Hand-over note, visit to a regional network operator

The customer is refitting small indoor 10 kV substations and needs a single-sided switchgear cell: one outgoing cable, a hand-operated load-break switch, an earthing switch on the cable side, and all work done from the front. The sites have no auxiliary supply. We expect 300 cells a year.

**Fitting the row**
- Each cell is 800 wide, 800 deep and 1900 mm high. Only the door, the levers and small fittings may stand out in front, the levers by 450 mm at most. The open back may stand against a wall.
- Busbars run across the top, 190, 405 and 620 mm behind the front face, underside at 1865 mm. Links 50 mm wide join them cell to cell, with M12 bolts 20 and 60 mm from each bar end.
- Cables come up from a trench and end in M10 lugs, at least 500 mm above the floor. Station earth is M10.
- Two fitters shift the cell on a hand truck: 130 kg at most.

**Electrical**
- 12 kV highest voltage, 50 Hz, 75 kV impulse, 42 kV for a minute. Their standard asks for 120 mm of air to earth and between phases.
- Busbars 630 A, cable branch 400 A; 16 kA for 1 s, 41 kA peak.
- The operator must see the break through the closed door: at least 130 mm.

**Operation**
- At most 250 N at the hand. A slow or timid operator must not be able to draw out the arc.
- Switch and earthing switch must never be closed together. Both must take a 6 mm padlock in either position.
- 2,000 operations.

**Money**
Factory cost should stay under €1,500, or they will keep repairing the old cells.

We have the usual switchgear works: machining, sheet-metal, welding, coating and assembly shops, a high-voltage test bay, and regular suppliers for castings, mouldings, forgings, extrusions, springs, plating, cable and standard hardware.

---

**What the voltage and the fault ask for**

Insulation sets the sizes first. I need 120 mm of air, so I take post insulators 130 mm high. The widest live hardware on a pole is its sprung bolts: about 20 mm to one side and 50 mm to the other. At a pole pitch of 200 mm, 129.7 mm remains between phases. At 180 mm it would be under 110, so 200 it is.

The peak current sets the forces. Between busbars 215 mm apart, 2×10⁻⁷ × 41,000² / 0.215 × 0.794 m gives about 1,240 N; I design for 1,250. For the lower bars I take 750 N.

All bars are aluminium 6101-T6, 50 × 5 mm. That is 1.6 A/mm² at 400 A and 2.5 at 630 A. The busbars and lower bars alone weigh about 2.8 kg; the same section in copper would weigh 9.4 kg and cost far more. The cost aim therefore keeps copper for the contacts. The narrowest copper, at the terminal's 22 × 8 mm tongue and across the blades' pin holes, carries 2.3 A/mm².

**Breaking the arc without trusting the hand**

Vacuum bottles break the current well, but their gap can't be seen, so each pole would need a disconnector in series. A gas-filled switch needs a sealed tank. I choose knife blades in air, with a thin arcing blade in front of them that leaves its fingers last, inside a narrow chute of melamine. The arc frees gas from the walls, and the gas blows it out. The blades then stand open as the visible gap: the upper tongue lies 165 mm from the open blade's centre line, less half its width of 15, so 150 mm.

Could the lever move the blades directly? The arcing tip travels about 270 mm. Over a hand stroke of two seconds that is 0.13 m/s, and the operator could stop halfway. A spring has to do it; I estimate 2.4 m/s as the arc is drawn.

The spring works over dead centre on a crank of 32 mm throw. It has 6.5 mm wire and gives about 580 N with the switch closed and 1,910 N at dead centre, which releases 37 J. Spread over the knob's path of 0.88 m that is only 42 N, but the peak is much higher: I estimate 164 to 193 N.

The crank turns 193° between its rests, while the lever swings 135°. A plain rod and crank would jam at its toggle. I put a slotted rocker between them, with its axle on the circle of the input's roller. By that geometry the input turns exactly twice as far as the rocker: 100.5° becomes 201°. Slots give the crank 123° of free travel before it takes the main shaft along, so the blades wait until the spring fires. If a contact sticks, the lever still has to drag the shaft 40° before it can be locked off.

**Stopping what the spring has started**

About 22 J arrive on closing and 27 J on opening. The middle crank lands on a rubber block in each cross beam, good for 30 J in 13 mm. The blow pushes the middle of the 25 mm shaft back with an estimated 8 kN, so a 6 mm steady stands beside the crank, 0.3 mm clear of the shaft, and leads the blow into both beams. Shaft, cranks and beams are S355. The spring's rods are 42CrMo4, bought quenched and tempered.

**Thrust at the front panel**

If someone leans with 250 N on a lever that the interlock blocks, the rod's arm at the pivot is only 17.2 mm on the main drive and 16.6 mm on the earthing drive. The thrust is 250 × 375 over that arm, or 5.5 and 5.6 kN. A 2 mm panel would bend. Each drive is bolted through to an 8 mm backing plate on a tube that runs to the rear post. A bearing post between the two tubes holds the ends of the input axle, the rocker's axle and the earthing shaft, so the thrust closes its loop inside the steel. The longer rod, 16 mm thick and 734 mm between its pins, would buckle at about 11 kN, twice the thrust. Its M8 thread carries 5,650 / 36.6 = 154 N/mm²; S235 would leave little for bending there, so the rods are S355. So are the levers, which bear 266 N/mm² at the mouth of their sockets.

**Earthing and interlock**

Three pairs of copper blades on a second shaft grip contacts on the cable-side terminals. The current leaves through a 100 mm² braid to the lower beam. From there a 4 mm² lead is the only copper across the painted joints; 16 kA would melt it, so a copper path to the M10 earth has to be added. An upright bar between the shafts is 3 mm longer than the gap between a notched cam and a sector, so only one shaft can leave its open position. The rocker's rim and a wing on the earthing crank also cross each other's way, which stops the wrong lever early. Each lever has a spring lock pin and 6.5 mm padlock holes for both ends of its swing.

**Where everything goes**

The spring unit and drive train need the right-hand side, so the switch sits 31 mm left of the middle. This has a price: the left upper bar passes two insulator pads at 82 mm. A clear polycarbonate angle between them lengthens the way round to about 125 mm.

**Making 300 a year**

Three hundred frames don't pay for press tools. Panels, door, beams, cranks and cheeks are laser-cut and folded where needed; the frame is sawn tube and section, welded and powder coated. Shafts and pins are turned. Tools pay only where a cell uses many of one piece or the material demands it: 15 epoxy insulators per cell make 4,500 a year, and the chute halves and rubber blocks have to be moulded. The chutes get 2° of draft. Bolts, clevis pins, composite bushes, hinges, latch, fork heads and braid are bought.

**Order of assembly**

The frame is welded and coated first. The switch is built on a bench: earthing shaft, lower insulators, interlock bar, main shaft from the front, upper insulators, spring unit, then terminals and blades. The power spring goes on once its unit is bolted together and is wound up with two long sleeve nuts, so no press is needed. Each chute is centred on its closed blade. The switch drops into the frame from above; then come bars, hand drives, door, bonding leads and header.

**Check against the brief**

Six changes asked for below are still open and aren't in the model that follows: the upper bars' sideways step, the earlier stop of the cranks, the trapped key, the clear screen, the copper earth path and the row's end panel. It can't be released without them.

- Row size: met, 800 × 800 × 1900; the bolts on the busbars end below the header's top. Levers: met, 428 mm with the lever level.
- Busbar places and holes, M10 earth: met, 190, 405 and 620 mm back, underside 1700 + 10 + 130 + 25 = 1865, M12 holes 20 and 60 mm from the ends. Cable lugs: met, 599 mm up.
- Mass: met on estimate. I budget 100 kg, and a count piece by piece comes nearer 115. To be weighed.
- Air of 120 mm: met between phases (129.7) and to a wall behind (137). Missed in a straight line at the two pads (82), where the barrier must prove itself in the impulse test. Between the open cranks and the upper terminals it is about 120 with nothing in hand, and missed by some 7 for an instant while the buffer gives. The upper bars must step sideways to share the room between the pads: (82 + 150 + 150 + 144) / 4 = 131 mm. How a flat bar folds into that step has to be worked out. The opening buffer must stop the cranks 8 mm sooner, and the interlock's sector must be turned on the main shaft by the same angle, or its bar will block the earthing switch. This takes 6° off the shaft's swing. The middle crank's pads then no longer pass the upper beam on the shaft's present way in, so the pads, the spring crank's angles and the order of assembly have to be worked out together.
- 75 and 42 kV, temperature at 400 and 630 A, breaking, 16 kA and 41 kA: to be tested. The earth path misses the 16 kA until its copper is added.
- Visible break: met for the gap, 150 mm, and 153 − 15 = 138 mm once the cranks stop sooner; the view of all three poles through the door's window and the screen behind it is to be tested.
- Hand force: to be tested. With dry pins a lever of 315 mm would take 265 N, over the limit, so the levers are 375 mm long: 265 × 315 / 375 = 223 N. The pins are greased all the same.
- Arc independent of the hand: met in principle by the free travel: dead centre comes by 98°, the shaft is taken along only at 123°; speed to be tested.
- Interlock and padlocks: met. With both shafts turned, the 92 mm bar would have to fit 89 mm; the padlock's 6 mm goes through 6.5 mm holes.
- Work from the front: not shown. The rear row bolts sit 780 mm deep at heights of 300 and 1,500; the reach to them has to be worked out.
- No auxiliary supply: met, there is no motor, heater or sensor.
- 2,000 operations: to be tested. The blades' pivot brackets have the least margin; I will look at them first, and their fatigue must be worked out before release.
- Cost: not costed; every piece has yet to be priced against the €1,500. Aluminium bars, laser-cut steel and few tools serve it.

Two more points stay open. The busbars reach the cell's sides, so an end wall or panel must stand 120 mm off them; where there is no wall, we must supply the panel with the row. It isn't drawn yet, and the customer has to say whether there is room. The door locks by key and is not interlocked with the switch, so earthing before opening rests on the operator. A trapped key must free the door only once the earthing switch is locked closed, and a clear screen must cover the upper terminals, the upper bars and the busbars, which stay live. Until then safe access is missed. The key lock's place on the earthing drive has to be worked out, and so has the screen's lower edge: no hand may reach up behind it, yet the cable lugs must stay free.

design.py (build123d, millimetres) builds the pieces and their assembly, and ends with product, the parts list, where each made piece names the folder of its shop programs. Its other words: bodies: what moves as one, the first standing still; joins: how the copies of a body hold; joints: a tree, each at 0 in the pose drawn; flexible: thin and springy; stops: copies that meet at the end of a range; loops: pins that close a linkage; followers: pushed along until they touch; springs: their two ends; order: each copy with the way it comes from, and how far; show: about six seconds of the product at work; along: threaded on before the wire is fixed; slings: cloth or cord fast to two bodies; yearly: how many are made in a year; spec: the ratings, loads, sizes and flows of such a product; harnesses: wires and cables with their ends, holds and runs, cut to length. Part 1 of 5:

FILE: design.py
"""Single-sided 10 kV switchgear cell with an autogas load-break switch, earthing blades and two hand drives.

The front face lies on y = 0 and the cell's middle on x = 0. It stands with the door open, the switch closed and the
earthing blades open. Angles about x count from straight down through the front: 90 is forward, 180 is up.
"""
import math
from functools import cache

from build123d import *


RIGHT, LEFT, BACK, FRONT, UP, DOWN = (1, 0, 0), (-1, 0, 0), (0, 1, 0), (0, -1, 0), (0, 0, 1), (0, 0, -1)
SIDES = (-1, 1)
STANDING = (Align.CENTER, Align.CENTER, Align.MIN)
HANGING = (Align.CENTER, Align.CENTER, Align.MAX)


def polar(radius, angle, centre=(0, 0)):
    """The (y, z) of a point at that radius and angle."""
    return centre[0] - radius * math.sin(math.radians(angle)), centre[1] - radius * math.cos(math.radians(angle))


def heading(start, end):
    """The angle of the line between two (y, z) points."""
    return math.degrees(math.atan2(start[0] - end[0], start[1] - end[1])) % 360


def rocker_angle(pivot, radius, pin, link):
    """The angle of an upright rocker that a link of that length ties to a pin."""
    span, toward = math.dist(pivot, pin), heading(pivot, pin)
    opening = math.degrees(math.acos((span**2 + radius**2 - link**2) / (2 * span * radius)))
    return toward + opening if toward < 180 else toward - opening


# ---- Standard parts, by thread size
RUNNING, PRESS = 0.1, 0.06  # play and interference, on the diameter
EDGE, CENTRE_HOLE = 0.5, 4  # on turned ends
COARSE_PITCH = {4: 0.7, 5: 0.8, 6: 1, 8: 1.25, 10: 1.5, 12: 1.75}
CLEAR = {4: 4.5, 5: 5.5, 6: 6.6, 8: 9, 10: 11, 12: 13.5}
HEXAGON = {4: (7, 2.8, 3.2), 5: (8, 3.5, 4.7), 6: (10, 4, 5.2), 8: (13, 5.3, 6.8), 10: (16, 6.4, 8.4), 12: (18, 7.5, 10.8)}  # flats, head, nut
WASHER = {4: (4.3, 9, 0.8), 5: (5.3, 10, 1), 6: (6.4, 12, 1.6), 8: (8.4, 16, 1.6), 10: (10.5, 20, 2), 12: (13, 24, 2.5)}
WASHER_T = {d: sizes[2] for d, sizes in WASHER.items()}
NUT_T = {d: sizes[2] for d, sizes in HEXAGON.items()}
THIN_NUT_T = {8: 4}  # ISO 4035: it keeps the hinge bolt short, and so the gap between the poles
CONE_WASHER = {5: (11, 5.3, 1.2), 8: (18, 8.4, 2), 10: (23, 10.5, 2.5), 12: (29, 13, 3)}  # DIN 6796, pressed flat
CONE_T = {d: sizes[2] for d, sizes in CONE_WASHER.items()}
TOOTH_WASHER, WASHER_TEETH, WASHER_GAP = (10, 5.3, 0.6), 8, (2.4, 1.4)  # DIN 6797 A for M5, pressed flat
PAN_HEAD = {4: (8, 3.1), 5: (9.5, 3.7), 6: (12, 4.6)}
BUTTON_HEAD, BUTTON_SOCKET = (14, 0.7, 4.4, 6), (5, 2.6)  # ISO 7380 M8: across, rim, high, crown
LARGE_WASHER = (18, 6.4, 1.6)  # ISO 7093 for M6
CIRCLIP = {20: (19, 2.6, 4), 25: (23.9, 3, 4.4)}  # DIN 471: groove, ring width, lug
CIRCLIP_T, CIRCLIP_SLOT = 1.2, 1.3
E_CLIP, E_CLIP_MOUTH, E_CLIP_RELIEF, E_CLIP_SLOT = (44, 24, 2), 21.9, 34, 2.1  # DIN 6799: outside, groove, thick
PIN_D, PIN_HOLE, PIN_HEAD, PIN_END, SPLIT_HOLE = 8, 8.1, (14, 3), 3.5, 2  # ISO 2341 B
DOWEL_SEAT = 7.96  # reamed under size, to grip an ISO 2338 m6 pin
BLADE_PIN_L, LINK_PIN_L, FORK_PIN_L, PIVOT_PIN_L, STUD_L, DOOR_STUD_L = 35, 30, 22, 32, 16, 40
FORK_W, FORK_SLOT, FORK_DEPTH, FORK_L, FORK_NOSE, FORK_NECK = 16, 8.2, 32, 48, 10, (14, 12)  # DIN 71752 G8x32
KNOB_D, KNOB_H, KNOB_THREAD, KNOB_RELIEF = 36, 33.5, 17, (7.7, 3)  # the relief is DIN 76 for M10
RIVET_D, RIVET_HOLE, RIVET_HEAD, RIVET_BULB, RIVET_MANDREL = 4, 4.3, (8.4, 0.6, 1.7), 5.8, 2.45  # ISO 15977; paint closes the hole to 4.1
HINGE_BOLT_L, HINGE_BOLT_THREAD = 65, 22  # ISO 4014 M8: the blades turn on its plain shank
END_BUSH_D, END_BUSH_L, END_BUSH_FLANGE, END_BUSH_WALL, END_BUSH_JOINT = 23, 11.5, 30, 1.5, 0.3  # ISO 3547, for a shaft of 20
EYE_BUSH_L = 25  # ISO 3547 without a flange, of the same diameters
SHOULDER_D, SHOULDER_L, SHOULDER_HEAD, SHOULDER_SOCKET, SHOULDER_THREAD, SHOULDER_NECK = 10, 10, (16, 7), (5, 4.2), 13, (6.25, 2.8)  # ISO 7379, M8
LUG_T = 1  # the ring lug of a bonding lead
LABEL_T, LABEL_SIDE, RATING_PLATE = 0.2, 47, (77, 38)

# ---- Frame
WIDTH, DEPTH, HEIGHT, FRAME_H = 800, 800, 1900, 1700
PANEL_T, PANEL_R, PANEL_FLANGE = 2, 2, 40
JAMB_X, LIP_X, LIP_Y = 270, 252, 22
SILL = (20, 50)  # deep, high
VENT_HOLE = 4  # lets a tube that is welded shut breathe in the coating oven
TUBE_WALL, TUBE_R = 2, 3
POST = 40
SIDE_RAIL = (40, 20)
SIDE_RAIL_Y = PANEL_T + PANEL_R
SIDE_RAIL_L = DEPTH - POST - SIDE_RAIL_Y
INSIDE_X = WIDTH / 2 - PANEL_T
REAR_ANGLE, ANGLE_T = 40, 3
REAR_RAIL, REAR_RAIL_L, REAR_RAIL_Z = 25, 790, (690, 1285)
REAR_RAIL_Y = DEPTH - POST - REAR_RAIL
ROW_BOLT_Z = (300, 1500)  # M10 to the next cell
HEADER_FLANGE, HEADER_LIP_X = 20, 268
HEADER_POST, HEADER_POST_T, HEADER_POST_H = 25, 5, 196
HEADER_POST_X = INSIDE_X - PANEL_R
HEADER_SCREW_X, HEADER_SCREW_Z = 388, (14, 182)
EARTH_LUG, EARTH_LUG_Y, EARTH_LUG_HOLE_Z = (5, 40, 45), 560, 27
EARTH_LUG_X = SIDE_RAIL[0] / 2 - INSIDE_X
RAIL_STUD_X = -362
ANCHOR_INSET = 80  # M12 into the floor, and between the cells' top rails
LIFTING_LUG, LIFTING_EYE, LIFTING_LUG_Y = (6, 50, 35), 18, (90, 512)  # 120 clear of the busbars
LIFTING_LUG_TOP, LIFTING_LUG_R = 30, 16

# ---- Door: locked by key, with no interlock to the switch
DOOR_W, DOOR_Z, DOOR_H, DOOR_D, DOOR_RETURN, DOOR_T, DOOR_R = 534, 54, 1636, LIP_Y, 22, 1.5, 1.5
DOOR_OPEN, DOOR_WIDE_OPEN = 126.5, 185
HINGE_X, HINGE_Y, HINGE_Z = -268.8, -5.8, (250, 1500)
HINGE_D, HINGE_L, HINGE_PIN, HINGE_LIFT, HINGE_RING, HINGE_FOOT = 14, 80, 8, 29, 1, 11
RIB_Z, RIB_L, RIB_W, RIB_H = (450, 853, 1256), 488, 55, 20
STITCH_R, STITCH_L, STITCH_X = 3, 22, range(-220, 221, 110)  # the welds along both edges of each rib
WINDOW_X, WINDOW_Z, WINDOW, WINDOW_R = 27, 1484, (252, 130), 62
PANE, PANE_T, PANE_RIVETS = (290, 172), 3, (262, 138)
PANE_HOLE = 5  # lets the pane grow with heat between its washers
GASKET_W, GASKET_T = 6, 1
PANE_GRIP = DOOR_T + 2 * WASHER_T[4] + PANE_T
WARNING_Z, WARNING_RIVET_R, WARNING_R, WARNING_T = 1228, 71, 95, 1
LATCH_X, LATCH_Z, LATCH_HOLE, LATCH_SCREWS = 231, 970, 24.5, (20, 34)
LATCH_BARREL, LATCH_PLATE, LATCH_SPINDLE, LATCH_PLAY = 22, (26, 2), 10, 1
LATCH_GRIP, LATCH_TONGUE = (20, 24, 68), (18, 45, 3)  # root, end, length; wide, long, thick
LATCH_CYLINDER, LATCH_KEYWAY = (15, 14, 1), (2, 8, 22)  # the seam round the lock in the grip's end, and its slot
DOOR_STUD_X, JAMB_STUD_Z, DOOR_LABEL = -197, 350, (-200, 394)

# ---- Switch frame and its supports
SWITCH_X, POLE_PITCH = -31, 200
POLE_X = [SWITCH_X + k * POLE_PITCH for k in (-1, 0, 1)]
UPRIGHT, UPRIGHT_T, UPRIGHT_Z = (32, 80), 3, (500, 1500)
MOUNT_Y = REAR_RAIL_Y - UPRIGHT[1]
MOUNT_X, MOUNT_EDGE_X, MOUNT_Z = 250, 262, (1218, 1480)
STEEL_T, STEEL_R = 3, 3
WEB_X, MEMBER_D, MEMBER_Z = 232, 70, (1150, 1505)
BEAM_Y = MOUNT_Y - MEMBER_D
BEAM_H, BEAM_D, BEAM_T = 50, 40, 4
UPPER_Z, LOWER_Z = 1480, 1228
SHAFT_Y, MAIN_Z, EARTH_Z = 612, 1350, 1178
MAIN_AXIS, EARTH_AXIS = (SHAFT_Y, MAIN_Z), (SHAFT_Y, EARTH_Z)
SHAFT_D, SHAFT_HOLE, SHAFT_GATE = 25, 25.2, 26
BUSH_D, BUSH_L, BUSH_FLANGE, BUSH_PLAY = 32, 4.5, (40, 4), 0.25  # the play allows for welding the frame and the shafts in their jigs
CLIP_X = WEB_X + STEEL_T + BUSH_FLANGE[1] + 0.2
SHAFT_START = SWITCH_X - CLIP_X - 4
SHAFT_GROOVES = [SWITCH_X + s * (CLIP_X + CIRCLIP_SLOT / 2) - CIRCLIP_SLOT / 2 - SHAFT_START for s in SIDES]  # from the left end
RATING_PLATE_X, MEMBER_STUD_Z = (-139, 80), 1417

# ---- Post insulators
INSULATOR_H, INSULATOR_FOOT, INSULATOR_HEAD = 130, 76, 58
SHED_D, SHED_Z, SHED_TIP, SHED_ROOT = 82, range(27, 112, 21), 2.5, 5
INSERT_D, INSERT_L, INSERT_NECK, INSERT_GROOVE, INSERT_R = 34, 42, 28, (26, 32), 6
INSERT_THREAD = {8: 20, 12: 23}  # deep
TWIN_PITCH = 18
PIP_D, PIP_H, PIP_R, PIP_HOLE, FOOT_HOLE = 8, 3, 28, 8.3, 12.5  # a pip under the foot keeps the insulator from turning
PIP_SIDES = (1, 1, -1)  # by pole

# ---- Poles
TERMINAL_W, TERMINAL_T, TERMINAL_R, TONGUE_W = 40, 8, 10, 22
TERMINAL_Y = BEAM_Y - INSULATOR_H - TERMINAL_T  # front face
UPPER_TERMINAL_END, UPPER_TONGUE_Z, UPPER_TONGUE_L, UPPER_BOLT_Z = 1563, 1430, 30, 1545
LOWER_TERMINAL_END, LOWER_TONGUE_Z, LOWER_TONGUE_L, LOWER_BOLT_Z = 1132, 1265, 42, 1151
BLADE_STANDOFF, BLADE_Z = 26, 1250
BLADE_Y = TERMINAL_Y - BLADE_STANDOFF
BLADE_AXIS = (BLADE_Y, BLADE_Z)
BLADE_W, BLADE_T, BLADE_L, BLADE_HOLE = 30, 4, 190, 8.2
BLADE_LINK_R, BLADE_STRUT_R, BLADE_JAW_R = 60, 92, 168
BLADE_OUT = TONGUE_W / 2 + BLADE_T
BRACKET_W, BRACKET_T, BRACKET_R, BRACKET_FOOT, BRACKET_EAR = 21, 2, 1.6, 36, 10
# A closing blade swings about 4 degrees past its place; its arcing tip has room for 5, and its carriers for 6.
CARRIER_ANGLE, CARRIER_W, CARRIER_T, CARRIER_STEP, CARRIER_L, CARRIER_BOLTS = 138, 22, 3, 182, 227, (199, 218)
CARRIER_BEND, CARRIER_R = 45, 6  # the step slants
CARRIER_OUT = BLADE_OUT + CARRIER_T
ROLLER_D, ROLLER_R = 30, 53
ARC_R, ARC_W, ARC_T, ARC_TIP_ANGLE, ARC_LEG_W = 218, 12, 4, 180.5, 16
ARC_KNEE_R, ARC_EYE_D = CARRIER_BOLTS[0], 20  # the strut runs from the carriers' inner bolt to an eye on its pin
ARC_NOSE_T, ARC_NOSE_BEVEL = 1.5, 10  # a wedge that parts the fingers
FINGER_T, FINGER_R, FINGER_W, FINGER_TIP, FINGER_REACH, FINGER_FLARE = 2, 4, 26, 14, 65, (9, 4)  # the empty mouth is wider than the chute's slot
FINGER_ROWS = ((0, -1, 17), (8, -1, 17), (22, -10, 4))  # distance from the terminal, bottom and top
FINGER_Z = BLADE_Z + math.sqrt(ARC_R**2 - (BLADE_Y - TERMINAL_Y + FINGER_REACH) ** 2) - UPPER_Z
# The chute's rows: distance from the terminal, half width, bottom and top from the insulator's axis.
CHUTE_ROWS = ((3, 18, -28, 26), (32, 18, -29, 25), (62, 16.5, -34, 16), (92, 15, -45, 1), (122, 14.5, -60, -22))
CHUTE_FLANGE, CHUTE_MOUTH, CHUTE_VENT = (5, 19.5, -36, 44), (118, 134, 17, -61, -24), (16, 6, 20, 41)
CHUTE_FUNNEL = ((135, 14, -58, -31), (112, 3.5, -40, -25))
CHUTE_CHAMBER = ((-1, 13, -23.5, 18.5), (8, 13, -23.5, 18.5), (77, 9.5, -25, -7))
CHUTE_SLOT, CHUTE_SLOT_W, CHUTE_SLOT_END, CHUTE_VENT_SLOT = 3, 15, 175, (2, 12, 37)
CHUTE_SCREW, CHUTE_BOLT, CHUTE_DRAFT = (12.5, 35), (15, -30), 2
CHUTE_TIES, CHUTE_TIE_SEAT, CHUTE_TIE_POCKET = ((85, -7), (100, -40)), 10, (8.5, 7.2)  # for the head, and across the nut's flats
BUFFER_D, BUFFER_H, BUFFER_FLOOR, BUFFER_RECESS, BUFFER_Z = 32, 14, 10, 11, 1190
CONTACT_SPRING = {"wire": 2, "outer": 13.5, "active_coils": 3, "free_length": 17, "fitted_length": 14}  # 107 N; in a fault the blades also pull together
SPACER_D, SPACER_PLAY = 12, 0.6  # the blades close by this play when they leave their contact
CRANK_R, CRANK_T, CRANK_ANGLE, CRANK_HUB, CRANK_NOSE, SHAFT_SWING = 82, 6, 230, 19, 9, 70  # the open crank stays 120 from the terminal
LINK_FOOT, LINK_HEAD = polar(BLADE_LINK_R, 180, BLADE_AXIS), polar(CRANK_R, CRANK_ANGLE, MAIN_AXIS)
LINK_L = math.dist(LINK_FOOT, LINK_HEAD)
LINK_W, LINK_CORE, LINK_CORE_SPAN, LINK_SHED_D, LINK_SHEDS, LINK_SLOT = 20, 29, (42, 168), 40, range(54, 160, 17), 92
LINK_FORK, LINK_WAIST, LINK_EYE, LINK_TAPER = 25, 14, 22, 12  # the waist passes the shaft and its welds
BLADE_SWING = 180 - rocker_angle(BLADE_AXIS, BLADE_LINK_R, polar(CRANK_R, CRANK_ANGLE - SHAFT_SWING, MAIN_AXIS), LINK_L)

# ---- Stroke buffers: the middle crank lands on a block of high-damping rubber, 70 Shore A, in each cross beam.
# A block takes up to 30 J in 13 mm, and gives about a fifth back.
STROKE_BUFFER, STROKE_BUFFER_R = (66, 34, 52), 6
STROKE_BUFFER_BORES = ((25, 3), (16.5, 15), (14, 52))  # clears the insulator's washer, grips its screw's head, passes the key
HAMMER_PAD, HAMMER_PAD_R, HAMMER_PAD_Z = (56, 30, 6), 4, (126, -111)  # opening, closing; both pass the rear rail
ANVIL_Y = BEAM_Y + BEAM_T + STROKE_BUFFER[2] - SHAFT_Y
HAMMER_Y = ANVIL_Y + HAMMER_PAD[2]
# The corners of each hammer as it lands: (y, z) from the shaft.
OPENING_HAMMER = ((-11, 15), (HAMMER_Y, 95), (HAMMER_Y, 141), (47, 141), (68, 85))
CLOSING_HAMMER = ((60, -42), (68, -88), (46, -122), (HAMMER_Y, -126), (HAMMER_Y, -85), (-12, -14))
OVERTRAVEL = 6  # the shaft is free to swing this far into its buffers
# Buffer and link push the middle of the shaft back with up to 8 kN. A steady beside the crank leads this into both cross beams.
STEADY_X, STEADY_T, STEADY_SEAT = SWITCH_X - 24, 6, SHAFT_D + 0.6
STEADY_FOOT, STEADY_BACK, STEADY_R = (-19, 9), 72, 40  # from the shaft: the ends of each foot, and the back's corner
STEADY_FRONT, STEADY_TOE_H = -9, 25  # set back so that the link lifts out

# ---- Earthing switch and interlock
EARTH_CONTACT, EARTH_LEAD_IN = (44, 10, 26), (2, 5)
EARTH_ARM_W, EARTH_ARM_T, EARTH_ARM_L, EARTH_ARM_HUB = 24, 4, 110, 18
EARTH_BLADE_W, EARTH_BLADE_SPAN, EARTH_BOLT_R = 20, (70, 163), 130
EARTH_SCREW_R = (80, 100)  # two M5 hold each blade to its arm
EARTH_SPRING = {"wire": 2.5, "outer": 14, "active_coils": 3, "free_length": 19.5, "fitted_length": 16}  # 305 N
EARTH_OUT = EARTH_CONTACT[0] / 2 + BLADE_T
EARTH_HUB_D, EARTH_HUB_L, EARTH_HUB_PIN, EARTH_HUB_PIN_X = 36, 36, 6, 8
STRAP_X, STRAP_W, STRAP_T, STRAP_SCREW_Z = 98, 25, 5, 1221  # 100 mm2 of braid reach 220 C in 1 s of 16 kA
STRAP_FLAT, STRAP_FLAT_L, STRAP_THREAD, STRAP_R, STRAP_END = 9.5, 28, 15.5, 8, 10
STRAP_LOOP = (-20, 18, 40, 63)  # from the shaft: before it, over it, behind the beam, and into the beam
CAM_X, CAM_R, CAM_T, CAM_NOTCH, NOTCH_DEPTH, BLOCKING_R = POLE_X[2] + 17, 23, 5, 110, 5.6, 60
INTERLOCK_D, INTERLOCK_HOLE, INTERLOCK_L = 12, 12.3, 92
INTERLOCK_TIP = CAM_R - NOTCH_DEPTH + INTERLOCK_D / 2 * (1 / math.sin(math.radians(CAM_NOTCH / 2)) - 1)
# The rocker's rim and a wing on the earthing crank cross each other's way, so that a closed lever bars the other one.
ROCKER_RIM, EARTH_WING = (130, -38, 31), (106, 105, 156)  # radius, from, to

# ---- Spring unit: an over-centre crank with lost motion to the input and to the main shaft
CHEEK_X, CHEEK_T, CHEEK_GAP, SIDE_PLAY = 232, 5, 43, 0.5
UNIT_X = CHEEK_X + CHEEK_T + CHEEK_GAP / 2
UNIT_END = CHEEK_X + 2 * CHEEK_T + CHEEK_GAP
CHEEK_OUTLINE = ((-22, 114), (-22, 76), (-55, 42), (-55, -32), (-24, -88), (8, -88), (50, -40), (50, 114))
TIE_Y, TIE_Z, TIE_D, TIE_BOLT_L = -9, (-76, 102), 15, 70
UNIT_BRACKET_W, UNIT_BRACKET_H, UNIT_BRACKET_HOLE = 30, 32, 20
JOURNAL_D = 16
PLATE_T = 6
THROW, SEAT_R, SEAT_ANGLE = 32, 100, 195
OPENING_RUN, CLOSING_RUN = 28, 25  # the crank flies this far past dead centre before it takes the shaft along
DEAD_CENTRE = SHAFT_SWING + CLOSING_RUN  # from closed
THROW_ANGLE, CHARGE = SEAT_ANGLE - 180 + DEAD_CENTRE, DEAD_CENTRE + OPENING_RUN
THROW_SWING = CHARGE + SHAFT_SWING
THROW_PIN_D, THROW_KNURL_D, THROW_SEAT_D, THROW_SLOT, THROW_LOBE, WEB_HUB, WEB_NOSE = 14, 18, 20, 14.3, 28, 22, 17
THROW_SEAT_L = CHEEK_GAP - 2 * (PLATE_T + SIDE_PLAY)
SHAFT_SECTOR_R, SHAFT_SECTOR_T, SHAFT_SECTOR_MOUTH = 38.5, 10, 8
JIG_HOLE_R, JIG_HOLE_ANGLES = 27, (185, 285)  # they hold the sector on the mill, and set it in the welding jig
SHAFT_SECTOR_X = CHEEK_X - SIDE_PLAY - SHAFT_SECTOR_T
STOP_R, STOP_ANGLE, STOP_PIN_L, HORN_R, HORN_SPAN = 54, 135, 70, 57, 40
THROW_PIN, SEAT_AXIS = polar(THROW, THROW_ANGLE, MAIN_AXIS), polar(SEAT_R, SEAT_ANGLE, MAIN_AXIS)
SEAT, SEAT_RECESS, TRUNNION_L, TRUNNION_DEPTH = (CHEEK_GAP - SIDE_PLAY, 42, 16), 2, 12, 7
POWER_SPRING = {"wire": 6.5, "outer": 38, "active_coils": 13, "free_length": 159, "fitted_length": 146}  # 1910 N at dead centre; 37 J to close, 38 J to open
SEAT_RECESS_D = POWER_SPRING["outer"] + 1
EYE_D, SPRING_ROD_D, SPRING_ROD_PITCH, SPRING_ROD_START, SPRING_ROD_L, SPRING_ROD_THREAD = 40, 6, 12, 14, 242, 32
CAP_T, CAP_SPIGOT, CAP_HOLE, GUIDE_HOLE = 4, (24.5, 4), 9.2, 6.2  # a cap under two sleeve nuts holds the spring's top
# The sleeve nuts reach the rods while the spring is still free, and so wind it up or let it down in the finished unit.
SPRING_NUT_D, SPRING_NUT_L, SPRING_NUT_THREAD, SPRING_NUT_HEAD, SPRING_NUT_SOCKET = 9, 32, 12, (11.5, 7), (6.1, 6)
SPRING_FOOT = math.dist(THROW_PIN, SEAT_AXIS) + SEAT[2] / 2 - SEAT_RECESS  # from the crank pin
SPRING_TOP = SPRING_FOOT + POWER_SPRING["fitted_length"]
AXLE_D, SLEEVE_D, SLEEVE_L, SLEEVE_LAND = 20, 28, 45.5, 5  # the land takes the sector's weld
SLEEVE_X = UNIT_END + SIDE_PLAY
INPUT_SECTOR_X = SLEEVE_X + SLEEVE_LAND
AXLE_GROOVE = SLEEVE_X + SLEEVE_L + RUNNING - UNIT_END  # from the cheek
# The main rod swings a slotted rocker. Its axle lies on the circle of the input's roller, so the input turns twice as far.
INPUT_R, INPUT_HUB, INPUT_NOSE, INPUT_LEVER_T = 50, 23, 11, 10
INPUT_ROLLER_D, ROCKER_SLOT, ROCKER_WINDOW = 20, 20.2, 22
ROCKER_R, ROCKER_LEAN, ROCKER_ARM_W, ROCKER_BOSS, ROCKER_BACK = 43, 50, 22, 20, (84, -92)
ROCKER_HUB_L, ROCKER_COLLAR, ROCKER_AXLE_END, ROCKER_THREAD, ROCKER_BOLT_HOLE = 20, 36, 4, 22, 15
ROCKER_AXIS, INPUT_ANGLE = (SHAFT_Y, MAIN_Z + INPUT_R), 2 * ROCKER_LEAN
ROCKER_GROOVE = ROCKER_HUB_L + SIDE_PLAY + RUNNING  # from the collar

# ---- Hand drives
DRIVE_X, DRIVE_Z, PIVOT_Y = 338, (1426, 818), -35  # main, earthing
BASE, BASE_T, BASE_CORNER, BASE_BOLTS = (96, 145), 4, 6, (70, 118)
BASE_SLOT, PANEL_SLOT = (21, -42, 63), (24, -68, 68)  # wide, from, to
# A backing plate on the end of a rail takes each drive's bolts, so that the rod's thrust passes the panel by.
BACKING, BACKING_T, BACKING_R, BACKING_SLOT_TOP, BACKING_MOUTH = (-47, 58, -88, 102), 8, 4, 74, 46  # left, right, bottom, top
DRIVE_RAIL_Y, DRIVE_RAIL_RISE = PANEL_T + BACKING_T, 25  # the rail lies level with the rod
DRIVE_RAIL_L, DRIVE_GRIP = DEPTH - POST - DRIVE_RAIL_Y, BASE_T + DRIVE_RAIL_Y
DRIVE_CHEEK_H, DRIVE_CHEEK_REACH, DRIVE_CHEEK_CORNER = 124, 44, 22
DRIVE_OUT = BASE_SLOT[0] / 2 + STEEL_T
LEVER_D, LEVER_ROOT, LEVER_L, LEVER_SWING = 14, 54, 375, 135
LEVER_ANGLE = (LEVER_SWING, 0)
LEVER_SHOULDER = LEVER_L - KNOB_H + KNOB_D / 2
SECTOR_R, SECTOR_START, SECTOR_ARM_W, SECTOR_ARM_L, SECTOR_ARM_R, LEVER_HUB_D = 50, 42, 20, 92, 4, 14
DRIVE_STOP_R, DRIVE_STOP_L, ROD_PIN_L = 46, 28, 20
DRIVE_STOP_ANGLE = 360 - math.degrees(math.asin((SECTOR_ARM_W + PIN_D) / 2 / DRIVE_STOP_R))
SECTOR_END = DRIVE_STOP_ANGLE - math.degrees(math.asin(PIN_D / 2 / DRIVE_STOP_R)) - LEVER_SWING
LOCK_R, LOCK_ANGLE, LOCK_HOLE, LOCK_CATCH, LOCK_TRAVEL = 42, 155, 8.2, 9, 5
PADLOCK_ANGLE, PADLOCK_HOLE = 190, 6.5  # too small for the lock pin to drop into
BARREL_D, BARREL_L, BARREL_FLOOR, BARREL_HOLE = 14, 18, 2, 5.2
LOCK_NOSE_L, LOCK_NECK_D, LOCK_STEM_D, LOCK_L, LOCK_CENTRE_HOLE = 9, 6, 5, 49, 1.5
LOCK_SPRING = {"wire": 0.7, "outer": 7.9, "active_coils": 6, "free_length": 22, "fitted_length": 13.5}
FLAG_W, FLAG_L, LOCK_KNOB, LOCK_KNOB_THREAD = 12, 30, (12, 19, 14), 9
LEAF_W, LEAF_T, LEAF_SCREW_Z, LEAF_KNEE_Z, LEAF_BOW = 12, 0.8, -60, -50, 16
BOSS_D, BOSS_H, BOSS_AT = 18, 18, (37, -25)
PANEL_STUD_AT, PANEL_LABEL_AT = (36, -128), (36, -164)
ROD_HOLES = ((36, 120), (30, 94))  # radius and angle of the sector's holes for the main rod and the earthing rod
ROD_D, ROD_NECK, ROD_BEVEL, ROD_THREAD_L, ROD_IN_FORK = 16, (12, 88), 1.5, 30, 14  # bears 250 N at the knob against the interlock
ROD_EYE_D, ROD_EYE_FLAT, ROD_LEVER_T, ROD_LEVER_W = 18, 7, 8, 20
EARTH_CRANK_R, EARTH_CRANK_ANGLE = 39, 97
DRIVE_AXIS = [(PIVOT_Y, z) for z in DRIVE_Z]
ROD_FOOT = [polar(radius, hole + angle, axis) for (radius, hole), angle, axis in zip(ROD_HOLES, LEVER_ANGLE, DRIVE_AXIS)]
ROD_HEAD = [polar(ROCKER_R, 180 + ROCKER_LEAN, ROCKER_AXIS), polar(EARTH_CRANK_R, EARTH_CRANK_ANGLE, EARTH_AXIS)]
ROD_L = [math.dist(foot, head) for foot, head in zip(ROD_FOOT, ROD_HEAD)]
INPUT_SWING = 2 * (180 + ROCKER_LEAN - rocker_angle(ROCKER_AXIS, ROCKER_R, polar(*ROD_HOLES[0], DRIVE_AXIS[0]), ROD_L[0]))
EARTH_SWING = rocker_angle(EARTH_AXIS, EARTH_CRANK_R, polar(ROD_HOLES[1][0], ROD_HOLES[1][1] + LEVER_SWING, DRIVE_AXIS[1]), ROD_L[1]) - EARTH_CRANK_ANGLE
# The spring throws both strokes free of the hand. If a contact sticks or the spring breaks, the lever can't be locked off
# until it has turned the shaft 40; the arcing blades leave their fingers at 17.
INPUT_LOST = THROW_SWING - DEAD_CENTRE + OVERTRAVEL  # the crank can fly this far ahead of the hand
INPUT_PLAY = 38  # the idle start of an opening stroke
INPUT_SLOT_END = THROW_ANGLE + INPUT_PLAY
EARTH_HUB_X = DRIVE_X + ROD_LEVER_T - EARTH_HUB_L

# ---- End bearings: a post between the two drive rails takes the rods' thrust from the shafts back to the drives
BEARING_POST_W, BEARING_POST_D, BEARING_POST_L = 50, 32, DRIVE_Z[0] - DRIVE_Z[1] - SIDE_RAIL[1]
BEARING_POST_X, BEARING_POST_Z = INSIDE_X - BEARING_POST_D, sum(DRIVE_Z) / 2 + DRIVE_RAIL_RISE
BEARING_T, BEARING_HUB, BEARING_EAR, BEARING_BOLT_R, BEARING_BOLT_HOLE = 10, 20, 11, 30, 11
BEARING_BOLT_Z = (MAIN_Z - BEARING_BOLT_R, EARTH_Z - BEARING_BOLT_R, EARTH_Z + BEARING_BOLT_R)
ROCKER_COLLAR_X = DRIVE_X + ROCKER_HUB_L / 2 + SIDE_PLAY
ROCKER_COLLAR_L = BEARING_POST_X - BEARING_T - ROCKER_COLLAR_X
SHAFT_END, END_JOURNAL_D, END_JOURNAL_L = BEARING_POST_X - 1, AXLE_D - RUNNING / 2, 12

# ---- Bars
BAR_W, BAR_T, BAR_EDGE, BAR_R = 50, 5, 1, 15  # extruded flat with rounded edges; the bends' radius is that of its middle
BAR_Y = TERMINAL_Y - BAR_T  # front face
CABLE_BAR_Z, CABLE_HOLE_Z, CABLE_HOLE, BAR_INSULATOR_Z = (573, 1173), 599, 10.5, 710  # the hole takes a lug M10
LOWER_BAR_HOLES = ((CABLE_HOLE_Z, CABLE_HOLE), (BAR_INSULATOR_Z, CLEAR[8]), (LOWER_BOLT_Z, CLEAR[10]))
BAR_BEAM_Y, BAR_BEAM_Z, BAR_BEAM_H, BAR_BEAM_D = TERMINAL_Y + INSULATOR_H, 698, 75, 28
FOOT_X, FOOT_H, FOOT_Z = (230, 273), 80, 702
BEAM_STUD_Y = BAR_BEAM_Y + 17
BUSBAR_Y = (620, 405, 190)  # phases from the left; live metal stays 137 from a wall behind
BUSBAR_INSULATOR_X, PAD, PAD_INBOARD = 357, (58, 70, 10), 19  # on both top rails
HOLDER, HOLDER_EDGE, HOLDER_SINK = (66, 30, 25), 2, (20, 13)  # lifts a bar's end off its insulator, and is the nuts of its joint
BUSBAR_Z = FRAME_H + PAD[2] + INSULATOR_H + HOLDER[2]  # underside
BAR_END_HOLES = (20, 60)  # bar end 50, for the links to the next cells
HOLDER_PITCH = BAR_END_HOLES[1] - BAR_END_HOLES[0]
BUSBAR_X = [s * (BUSBAR_INSULATOR_X + sum(BAR_END_HOLES) / 2) for s in SIDES]
# The left upper bar passes 82 from two pads; the way round a clear barrier between them is over 120.
# Its wall has no holes: a flange holds it on two studs under the top rail, over 120 from the bar.
BARRIER_X, BARRIER_Y, BARRIER_H, BARRIER_T, BARRIER_BEND, BARRIER_R = -308, (335, 710), 120, 2, 4, 8
BARRIER_STUD_X, BARRIER_STUD_PITCH, BARRIER_HOLE = SIDE_RAIL[1] / 2 - INSIDE_X, 290, 8.5  # lock nuts, set lightly, let it grow with heat
RISER_FOOT_Z, RISER_KINK_Z, RISER_SET_BACK = 1528, 1573, 40
RISER_KNEES = (((410, 1674), 1697), ((417, 1640), 1677), ((420, 1676), 1683))  # (y, z) of the knee; z where it turns upright


# ---- Sketches that several pieces use
def rounded(points, radii):
    """A polygon with a radius at each corner; 0 leaves it sharp."""
    if sum(a[0] * b[1] - a[1] * b[0] for a, b in zip(points, [*points[1:], points[0]])) < 0:
        points, radii = points[::-1], radii[::-1]
    with BuildSketch() as outline:
        Polygon(*points, align=None)
        for point, radius in zip(points, radii):
            if radius:
                fillet(outline.vertices().sort_by_distance((*point, 0))[0], radius)
    return outline.sketch


def sharp(points):
    return rounded(points, [0] * len(points))


def folded(points, thickness, radius):
    """The section of a sheet whose middle follows the points, with that inside radius at each bend."""
    path = [Vector(*point) for point in points]
    ways = [(b - a).normalized() for a, b in zip(path, path[1:])]
    corners, radii = [], []
    for side in SIDES:
        for point, before, after in list(zip(path, [ways[0], *ways], [*ways, ways[-1]]))[::side]:
            shift = Vector(0, 0, side).cross(before + after) * (thickness / 2 / (1 + before.dot(after)))
            turn = side * before.cross(after).Z
            corners.append((point.X + shift.X, point.Y + shift.Y))
            radii.append(0 if abs(turn) < 1e-9 else radius if turn > 0 else radius + thickness)
    return rounded(corners, radii)


def arc_slot(radius, start, end, width):
    with BuildSketch() as slot:
        SlotArc(Edge.make_three_point_arc(*(polar(radius, a) for a in (start, (start + end) / 2, end))), width)
    return slot.sketch


def fan(radius, start, end):
    with BuildSketch() as sector:
        with BuildLine():
            ThreePointArc(*(polar(radius, a) for a in (end, (start + end) / 2, start)))
            Polyline(polar(radius, start), (0, 0), polar(radius, end))
        make_face()
    return sector.sketch


def lever_outline(hub, nose, length):
    """Two radii joined by their tangents; the nose points down."""
    lean = math.degrees(math.asin((hub - nose) / length))
    with BuildSketch() as outline:
        with BuildLine():
            heel = ThreePointArc(polar(hub, lean - 90), (0, hub), polar(hub, 90 - lean))
            toe = ThreePointArc(polar(nose, 90 - lean, (0, -length)), (0, -length - nose), polar(nose, lean - 90, (0, -length)))
            Line(heel @ 1, toe @ 0)
            Line(toe @ 1, heel @ 0)
        make_face()
    return outline.sketch


def span(x0, x1, y0, y1, radius=0):
    return rounded([(x0, y0), (x1, y0), (x1, y1), (x0, y1)], [radius] * 4)


def box_tube(wide, high, length):
    """A length of rectangular tube, standing on z = 0."""
    with BuildPart() as tube:
        with BuildSketch():
            RectangleRounded(wide, high, TUBE_R)
            RectangleRounded(wide - 2 * TUBE_WALL, high - 2 * TUBE_WALL, TUBE_R - TUBE_WALL, mode=Mode.SUBTRACT)
        extrude(amount=length)
    return tube.part


def sleeve(outer, bore, length, edge=0):
    with BuildPart() as tube:
        Cylinder(outer / 2, length, align=STANDING)
        if edge:
            chamfer(tube.edges().filter_by(GeomType.CIRCLE), edge)
        Cylinder(bore / 2, length, align=STANDING, mode=Mode.SUBTRACT)
    return tube.part


def tapped_hole(thread, deep):
    """A blind thread along z; the tap drill goes two pitches further and ends in its point."""
    pitch = COARSE_PITCH[thread]
    core = (thread - pitch) / 2
    with BuildPart() as hole:
        Cylinder(thread / 2, deep, align=STANDING)
        Cylinder(core, deep + 2 * pitch, align=STANDING)
        with Locations((0, 0, deep + 2 * pitch)):
            Cone(core, 0, core / math.tan(math.radians(118 / 2)), align=STANDING)
    return hole.part


def centre_hole(d):
    """60 degrees, for the tailstock, in an end face that looks up."""
    with BuildPart() as hole:
        Cone(0, d / 2, d / 2 / math.tan(math.radians(30)), align=HANGING)
    return hole.part


def coil(spring):
    return sleeve(spring["outer"], spring["outer"] - 2 * spring["wire"], spring["fitted_length"])


def channel(high, deep, length, thick=STEEL_T):
    """A folded beam along x, its face on y = 0 and its flanges to the back."""
    half, middle = (high - thick) / 2, thick / 2
    with BuildPart() as beam:
        extrude(Plane.YZ * folded([(deep, half), (middle, half), (middle, -half), (deep, -half)], thick, thick), length / 2, both=True)
    return beam.part


# ---- Frame
def front_panel():
    """The right-hand section: side flange, face, jamb and the lip that the door shuts on."""
    middle = PANEL_T / 2
    outer, jamb, lip = WIDTH / 2 - JAMB_X - middle, middle, LIP_Y + middle
    with BuildPart() as panel:
        extrude(folded([(outer, PANEL_FLANGE), (outer, middle), (jamb, middle), (jamb, lip), (LIP_X - JAMB_X, lip)], PANEL_T, PANEL_R), FRAME_H)
        with BuildSketch(Plane.YZ.offset(outer)):
            with Locations(*[(PANEL_FLANGE / 2, z) for z in ROW_BOLT_Z]):
                Circle(CLEAR[10] / 2)
        extrude(amount=PANEL_T, both=True, mode=Mode.SUBTRACT)
    return panel.part


def make_right_panel():
    wide, low, high = PANEL_SLOT
    with BuildPart() as panel:
        add(front_panel())
        with BuildSketch(Plane.XZ):
            with Locations(*[(DRIVE_X - JAMB_X, z) for z in DRIVE_Z]):
                add(span(-wide / 2, wide / 2, low, high, 3))
                with GridLocations(*BASE_BOLTS, 2, 2):
                    Circle(CLEAR[8] / 2)
        extrude(amount=-PANEL_T, mode=Mode.SUBTRACT)
    return panel.part


def make_left_panel():
    with BuildPart() as panel:
        mirror(front_panel(), Plane.YZ)
    return panel.part


def make_sill():
    with BuildPart() as sill:
        add(box_tube(*SILL, 2 * JAMB_X))
        with BuildSketch(Plane.YZ):
            with Locations((0, JAMB_X)):
                Circle(VENT_HOLE / 2)
        extrude(amount=SILL[0], mode=Mode.SUBTRACT)
    return sill.part


def make_side_rail():
    with BuildPart() as rail:
        add(box_tube(*SIDE_RAIL, SIDE_RAIL_L))
        with BuildSketch(Plane.XZ):
            with Locations((0, ANCHOR_INSET), (0, SIDE_RAIL_L - ANCHOR_INSET)):
                Circle(CLEAR[12] / 2)
        extrude(amount=SIDE_RAIL[1], both=True, mode=Mode.SUBTRACT)
    return rail.part


def make_drive_rail():
    with BuildPart() as rail:
        add(box_tube(*SIDE_RAIL, DRIVE_RAIL_L))
        with BuildSketch(Plane.XZ):
            with Locations((0, DRIVE_RAIL_L / 2)):
                Circle(VENT_HOLE / 2)
        extrude(amount=-SIDE_RAIL[1], mode=Mode.SUBTRACT)
    return rail.part


def make_backing_plate():
    """About the drive's middle: a spine on the rail, and two arms that reach round the rod's slot."""
    wide, low, _ = PANEL_SLOT
    with BuildPart() as plate:
        with BuildSketch(Plane.XZ) as outline:
            add(span(*BACKING))
            add(span(-wide / 2, wide / 2, low, BACKING_SLOT_TOP), mode=Mode.SUBTRACT)
            add(span(BACKING[0], 0, -BACKING_MOUTH, BACKING_MOUTH), mode=Mode.SUBTRACT)
            fillet(outline.vertices(), BACKING_R)
            with GridLocations(*BASE_BOLTS, 2, 2):
                Circle(CLEAR[8] / 2, mode=Mode.SUBTRACT)
        extrude(amount=-BACKING_T)
    return plate.part


def make_lifting_lug():
    """Four take the shackles of the crane's sling."""
    thick, wide, high = LIFTING_LUG
    with BuildPart() as lug:
        with BuildSketch(Plane.YZ):
            add(rounded([(-wide / 2, 0), (wide / 2, 0), (LIFTING_LUG_TOP / 2, high), (-LIFTING_LUG_TOP / 2, high)], [0, 0, LIFTING_LUG_R, LIFTING_LUG_R]))
            with Locations((0, high / 2)):
                Circle(LIFTING_EYE / 2, mode=Mode.SUBTRACT)
        extrude(amount=thick / 2, both=True)
    return lug.part


def make_rear_rail():
    return box_tube(REAR_RAIL, REAR_RAIL, REAR_RAIL_L)


def make_rear_post():
    with BuildPart() as post:
        add(box_tube(POST, POST, FRAME_H))
        with BuildSketch(Plane.YZ):
            with Locations(*[(0, z) for z in ROW_BOLT_Z]):
                Circle(CLEAR[10] / 2)
        extrude(amount=POST, both=True, mode=Mode.SUBTRACT)
    return post.part


def angle_bar(leg, thick, length):
    with BuildPart() as bar:
        with BuildSketch():
            Polygon((0, 0), (leg, 0), (leg, thick), (thick, thick), (thick, leg), (0, leg), align=None)
        extrude(amount=length)
    return bar.part


def make_rear_angle():
    return angle_bar(REAR_ANGLE, ANGLE_T, WIDTH - 2 * POST)


def make_header_post():
    with BuildPart() as post:
        add(angle_bar(HEADER_POST, HEADER_POST_T, HEADER_POST_H))
        with BuildSketch(Plane.XZ):
            with Locations(*[(HEADER_POST_X - HEADER_SCREW_X, z) for z in HEADER_SCREW_Z]):
                Circle(5 / 2)  # M5
        extrude(amount=-HEADER_POST_T, mode=Mode.SUBTRACT)
    return post.part


def make_upright():
    """A channel, drilled through both flanges so that it serves on either side."""
    flange, deep = UPRIGHT
    with BuildPart() as upright:
        with BuildSketch():
            add(span(-deep / 2, deep / 2, 0, flange))
            add(span(UPRIGHT_T - deep / 2, deep / 2 - UPRIGHT_T, UPRIGHT_T, flange), mode=Mode.SUBTRACT)
        extrude(amount=UPRIGHT_Z[1] - UPRIGHT_Z[0])
        with BuildSketch(Plane.YZ):
            with Locations(*[(flange - MOUNT_EDGE_X + MOUNT_X, z - UPRIGHT_Z[0]) for z in (FOOT_Z, *MOUNT_Z)]):
                Circle(CLEAR[10] / 2)
        extrude(amount=deep, both=True, mode=Mode.SUBTRACT)
    return upright.part


def make_bearing_post():
    """Its wide holes let the bearings line up with the shafts."""
    with BuildPart() as post:
        add(channel(BEARING_POST_W, BEARING_POST_D, BEARING_POST_L))
        with BuildSketch(Plane.XZ):
            with Locations(*[(z - BEARING_POST_Z, 0) for z in BEARING_BOLT_Z]):
                Circle(BEARING_BOLT_HOLE / 2)
            with Locations((ROCKER_AXIS[1] - BEARING_POST_Z, 0)):
                Circle(ROCKER_BOLT_HOLE / 2)
        extrude(amount=-STEEL_T, mode=Mode.SUBTRACT)
    return post.part


def make_end_bearing():
    """An oval flange; its countersink clears the bend of the bush."""
    with BuildPart() as bearing:
        with BuildSketch():
            for turn in (0, 180):
                add(lever_outline(BEARING_HUB, BEARING_EAR, BEARING_BOLT_R), rotation=turn)
            with GridLocations(0, 2 * BEARING_BOLT_R, 1, 2):
                Circle(8 / 2, mode=Mode.SUBTRACT)  # M8
        extrude(amount=-BEARING_T)
        CounterSinkHole(END_BUSH_D / 2, END_BUSH_D / 2 + END_BUSH_WALL, counter_sink_angle=90)
    return bearing.part


def make_input_bearing():
    """Carries the end of the input axle, and the rocker's axle over it."""
    with BuildPart() as bearing:
        with BuildSketch():
            add(lever_outline(BEARING_HUB, ROCKER_COLLAR / 2, INPUT_R))
            add(lever_outline(BEARING_HUB, BEARING_EAR, BEARING_BOLT_R), rotation=180)
            with Locations((0, BEARING_BOLT_R)):
                Circle(8 / 2, mode=Mode.SUBTRACT)  # M8
            with Locations((0, -INPUT_R)):
                Circle(AXLE_D / 2, mode=Mode.SUBTRACT)
        extrude(amount=-BEARING_T)
        CounterSinkHole(END_BUSH_D / 2, END_BUSH_D / 2 + END_BUSH_WALL, counter_sink_angle=90)
    return bearing.part


def insulator_seat(side):
    """The holes for an insulator's screw, and for its pip on that side."""
    with BuildSketch() as seat:
        Circle(FOOT_HOLE / 2)
        with Locations((side * PIP_R, 0)):
            Circle(PIP_HOLE / 2)
    return seat.sketch


def make_insulator_pad():
    """Serves on either rail."""
    wide, deep, thick = PAD
    with BuildPart() as pad:
        with BuildSketch():
            add(span(-PAD_INBOARD, wide - PAD_INBOARD, -deep / 2, deep / 2, 8))
            add(insulator_seat(1), mode=Mode.SUBTRACT)
        extrude(amount=thick)
    return pad.part


def make_earth_lug():
    """Takes the station earth on an M10 bolt; its faces stay bare."""
    thick, wide, high = EARTH_LUG
    with BuildPart() as lug:
        with BuildSketch(Plane.YZ):
            add(rounded([(-wide / 2, 0), (wide / 2, 0), (wide / 2, high), (-wide / 2, high)], [0, 0, 5, 5]))
            with Locations((0, EARTH_LUG_HOLE_Z)):
                Circle(CLEAR[10] / 2, mode=Mode.SUBTRACT)
        extrude(amount=thick)
    return lug.part


def make_header():
    """A tray with side and top flanges; the lower flange spans the doorway only."""
    high, middle, bend = HEIGHT - FRAME_H, PANEL_T / 2, PANEL_T + PANEL_R
    side = WIDTH / 2 - middle
    with BuildPart() as header:
        extrude(folded([(-side, HEADER_FLANGE), (-side, middle), (side, middle), (side, HEADER_FLANGE)], PANEL_T, PANEL_R), high - bend)
        extrude(Plane.YZ * folded([(middle, high / 2), (middle, high - middle), (HEADER_FLANGE, high - middle)], PANEL_T, PANEL_R), WIDTH / 2 - bend - 0.5, both=True)
        extrude(Plane.YZ * folded([(middle, high / 2), (middle, middle - bend), (HEADER_FLANGE, middle - bend)], PANEL_T, PANEL_R), HEADER_LIP_X, both=True)
        with BuildSketch(Plane.XZ):
            with Locations(*[(s * HEADER_SCREW_X, z) for s in SIDES for z in HEADER_SCREW_Z]):
                Circle(CLEAR[5] / 2)
        extrude(amount=-PANEL_T, mode=Mode.SUBTRACT)
    return header.part


# ---- Door
WARNING_RIVETS = [polar(WARNING_RIVET_R, a, (0, WARNING_Z)) for a in (60, 180, 300)]
WINDOW_RIVETS = [(WINDOW_X + i * PANE_RIVETS[0] / 2, WINDOW_Z + k * PANE_RIVETS[1] / 2) for i in SIDES for k in SIDES]

def make_door_leaf():
    """A tray; the upright edges have returns that lie on the jambs' lips."""
    middle, bend = DOOR_T / 2, DOOR_T + DOOR_R
    side, inner, back = DOOR_W / 2 - middle, DOOR_W / 2 - DOOR_RETURN, DOOR_D - middle
    flange = DOOR_D - DOOR_T - 0.5
    with BuildPart() as leaf:
        across = folded([(-inner, back), (-side, back), (-side, middle), (side, middle), (side, back), (inner, back)], DOOR_T, DOOR_R)
        extrude(Plane.XY.offset(bend) * across, DOOR_H - 2 * bend)
        along = folded([(flange, middle), (middle, middle), (middle, DOOR_H - middle), (flange, DOOR_H - middle)], DOOR_T, DOOR_R)
        extrude(Plane.YZ * along, DOOR_W / 2 - bend - 0.5, both=True)
        with BuildSketch(Plane.XZ.shift_origin((0, 0, -DOOR_Z))):
            with Locations((WINDOW_X, WINDOW_Z)):
                RectangleRounded(*WINDOW, WINDOW_R)
            with Locations(*WINDOW_RIVETS, *WARNING_RIVETS):
                Circle(RIVET_HOLE / 2)
            with Locations((LATCH_X, LATCH_Z)):
                Circle(LATCH_HOLE / 2)
            with Locations(*[(LATCH_X, LATCH_Z - drop) for drop in LATCH_SCREWS]):
                Circle(CLEAR[5] / 2)
        extrude(amount=-DOOR_T, mode=Mode.SUBTRACT)
    return leaf.part


@cache
def rib_section():
    """A vee that stands on its two edges, on y = 0."""
    vee = folded([(0, -RIB_W / 2), (RIB_H - DOOR_T, 0), (0, RIB_W / 2)], DOOR_T, DOOR_R)
    return Pos(-vee.bounding_box().min.X, 0) * vee


def make_door_rib():
    with BuildPart() as rib:
        extrude(Plane.YZ * rib_section(), RIB_L / 2, both=True)
    return rib.part


def make_stitch_weld():
    """The bead of filler wire between a rib's upper edge and the leaf."""
    with BuildPart() as bead:
        with BuildSketch(Plane.XZ):
            with Locations((0, RIB_W / 2 + DOOR_T)):
                SlotOverall(STITCH_L, 2 * STITCH_R)
            split(bisect_by=Plane.ZX.offset(RIB_W / 2 + DOOR_T))
        revolve(axis=Axis((0, 0, RIB_W / 2 + DOOR_T), LEFT), revolution_arc=180)
        add(make_door_rib(), mode=Mode.SUBTRACT)
        add(bead.solids().sort_by(Axis.Z)[-1], mode=Mode.REPLACE)
    return bead.part


def make_pane():
    with BuildPart() as pane:
        with BuildSketch():
            RectangleRounded(*PANE, 2)
            with GridLocations(*PANE_RIVETS, 2, 2):
                Circle(PANE_HOLE / 2, mode=Mode.SUBTRACT)
        extrude(amount=PANE_T)
    return pane.part


def make_window_gasket():
    with BuildPart() as gasket:
        with BuildSketch():
            RectangleRounded(WINDOW[0] + 2 * GASKET_W, WINDOW[1] + 2 * GASKET_W, WINDOW_R + GASKET_W)
            RectangleRounded(*WINDOW, WINDOW_R, mode=Mode.SUBTRACT)
        extrude(amount=GASKET_T)
    return gasket.part


def make_warning_plate():
    with BuildPart() as plate:
        with BuildSketch() as outline:
            RegularPolygon(WARNING_R, 3, rotation=90)
            fillet(outline.vertices(), 8)
            with PolarLocations(WARNING_RIVET_R, 3, 90):
                Circle(RIVET_HOLE / 2, mode=Mode.SUBTRACT)
        extrude(amount=WARNING_T)
    return plate.part


# ---- Switch frame
def make_right_side_member():
    """An angle. Each shaft drops in through a gate in the web, and its bush then locks it there."""
    middle = STEEL_T / 2
    with BuildPart() as member:
        extrude(folded([(middle, -MEMBER_D), (middle, -middle), (MOUNT_EDGE_X - WEB_X, -middle)], STEEL_T, STEEL_R), MEMBER_Z[1] - MEMBER_Z[0])
        with BuildSketch(Plane.YZ):
            with Locations(*[(SHAFT_Y - MOUNT_Y, z - MEMBER_Z[0]) for z in (MAIN_Z, EARTH_Z)]):
                Circle(BUSH_D / 2)
                Rectangle(MEMBER_D, SHAFT_GATE, align=(Align.MAX, Align.CENTER))
        extrude(amount=STEEL_T, mode=Mode.SUBTRACT)
        with BuildSketch(Plane.XZ):
            with Locations(*[(MOUNT_X - WEB_X, z - MEMBER_Z[0]) for z in MOUNT_Z]):
                Circle(CLEAR[10] / 2)
        extrude(amount=STEEL_T, mode=Mode.SUBTRACT)
    return member.part


def make_left_side_member():
    with BuildPart() as member:
        mirror(make_right_side_member(), Plane.YZ)
    return member.part


def make_upper_cross_beam():
    with BuildPart() as beam:
        add(channel(BEAM_H, BEAM_D, 2 * WEB_X, BEAM_T))
        with BuildSketch(Plane.XZ):
            for x, side in zip(POLE_X, PIP_SIDES):
                with Locations((x - SWITCH_X, 0)):
                    add(insulator_seat(side))
        extrude(amount=-BEAM_T, mode=Mode.SUBTRACT)
    return beam.part


def make_lower_cross_beam():
    """Its flanges guide the interlock bar; the earthing strap is bolted inside its web."""
    with BuildPart() as beam:
        add(make_upper_cross_beam())
        with Locations((CAM_X - SWITCH_X, SHAFT_Y - BEAM_Y)):
            Cylinder(INTERLOCK_HOLE / 2, BEAM_H, mode=Mode.SUBTRACT)
        with BuildSketch(Plane.XZ):
            with Locations((STRAP_X - SWITCH_X, STRAP_SCREW_Z - LOWER_Z)):
                Circle(CLEAR[8] / 2)
        extrude(amount=-BEAM_T, mode=Mode.SUBTRACT)
    return beam.part


def make_shaft_steady():
    """Welded in on the mandrel that lines up the bushes' seats. The shaft touches its greased seat only under a blow."""
    (toe, heel), foot, head = STEADY_FOOT, LOWER_Z + BEAM_H / 2 - MAIN_Z, UPPER_Z - BEAM_H / 2 - MAIN_Z
    front = [(toe, head), (STEADY_FRONT, head - STEADY_TOE_H), (STEADY_FRONT, foot + STEADY_TOE_H), (toe, foot)]
    with BuildPart() as steady:
        with BuildSketch(Plane.YZ):
            add(rounded([(heel, foot), (STEADY_BACK, 0), (heel, head), *front], [0, STEADY_R, 0, 0, STEADY_R, STEADY_R, 0]))
            SlotCenterPoint((toe / 2, 0), (toe, 0), STEADY_SEAT, mode=Mode.SUBTRACT)
        extrude(amount=STEADY_T)
    return steady.part


def make_unit_bracket():
    reach, middle = CHEEK_X - SWITCH_X - WEB_X - STEEL_T, STEEL_T / 2
    low = middle - UNIT_BRACKET_HOLE
    with BuildPart() as bracket:
        extrude(Plane.XZ * folded([(-reach, low), (-middle, low), (-middle, UNIT_BRACKET_H - UNIT_BRACKET_HOLE)], STEEL_T, STEEL_R), UNIT_BRACKET_W / 2, both=True)
        with BuildSketch(Plane.YZ):
            Circle(CLEAR[8] / 2)
        extrude(amount=-STEEL_T, mode=Mode.SUBTRACT)
    return bracket.part


def make_shaft_bush():
    with BuildPart() as bush:
        Cylinder((BUSH_D + PRESS) / 2, BUSH_L, align=HANGING)
        chamfer(bush.edges().sort_by(Axis.Z)[0], EDGE)
        Cylinder(BUSH_FLANGE[0] / 2, BUSH_FLANGE[1], align=STANDING)
        Hole((SHAFT_D + BUSH_PLAY) / 2)
    return bush.part


# ---- Insulators
def insert_blank():
    """Knurled and grooved, so that the resin holds it both ways."""
    r, neck, (low, high) = INSERT_D / 2, INSERT_NECK / 2, INSERT_GROOVE
    with BuildPart() as insert:
        points = [(0, 0), (r, 0), (r, low), (neck, low), (neck, high), (r, high), (r, INSERT_L), (0, INSERT_L)]
        revolve(Plane.XZ * rounded(points, [0, 0, 0, 0, 0, 0, INSERT_R, 0]), Axis.Z)
    return insert.part


def tapped_insert(thread, count):
    with BuildPart() as insert:
        add(insert_blank())
        with GridLocations(0, TWIN_PITCH, 1, count):
            add(tapped_hole(thread, INSERT_THREAD[thread]), mode=Mode.SUBTRACT)
    return insert.part
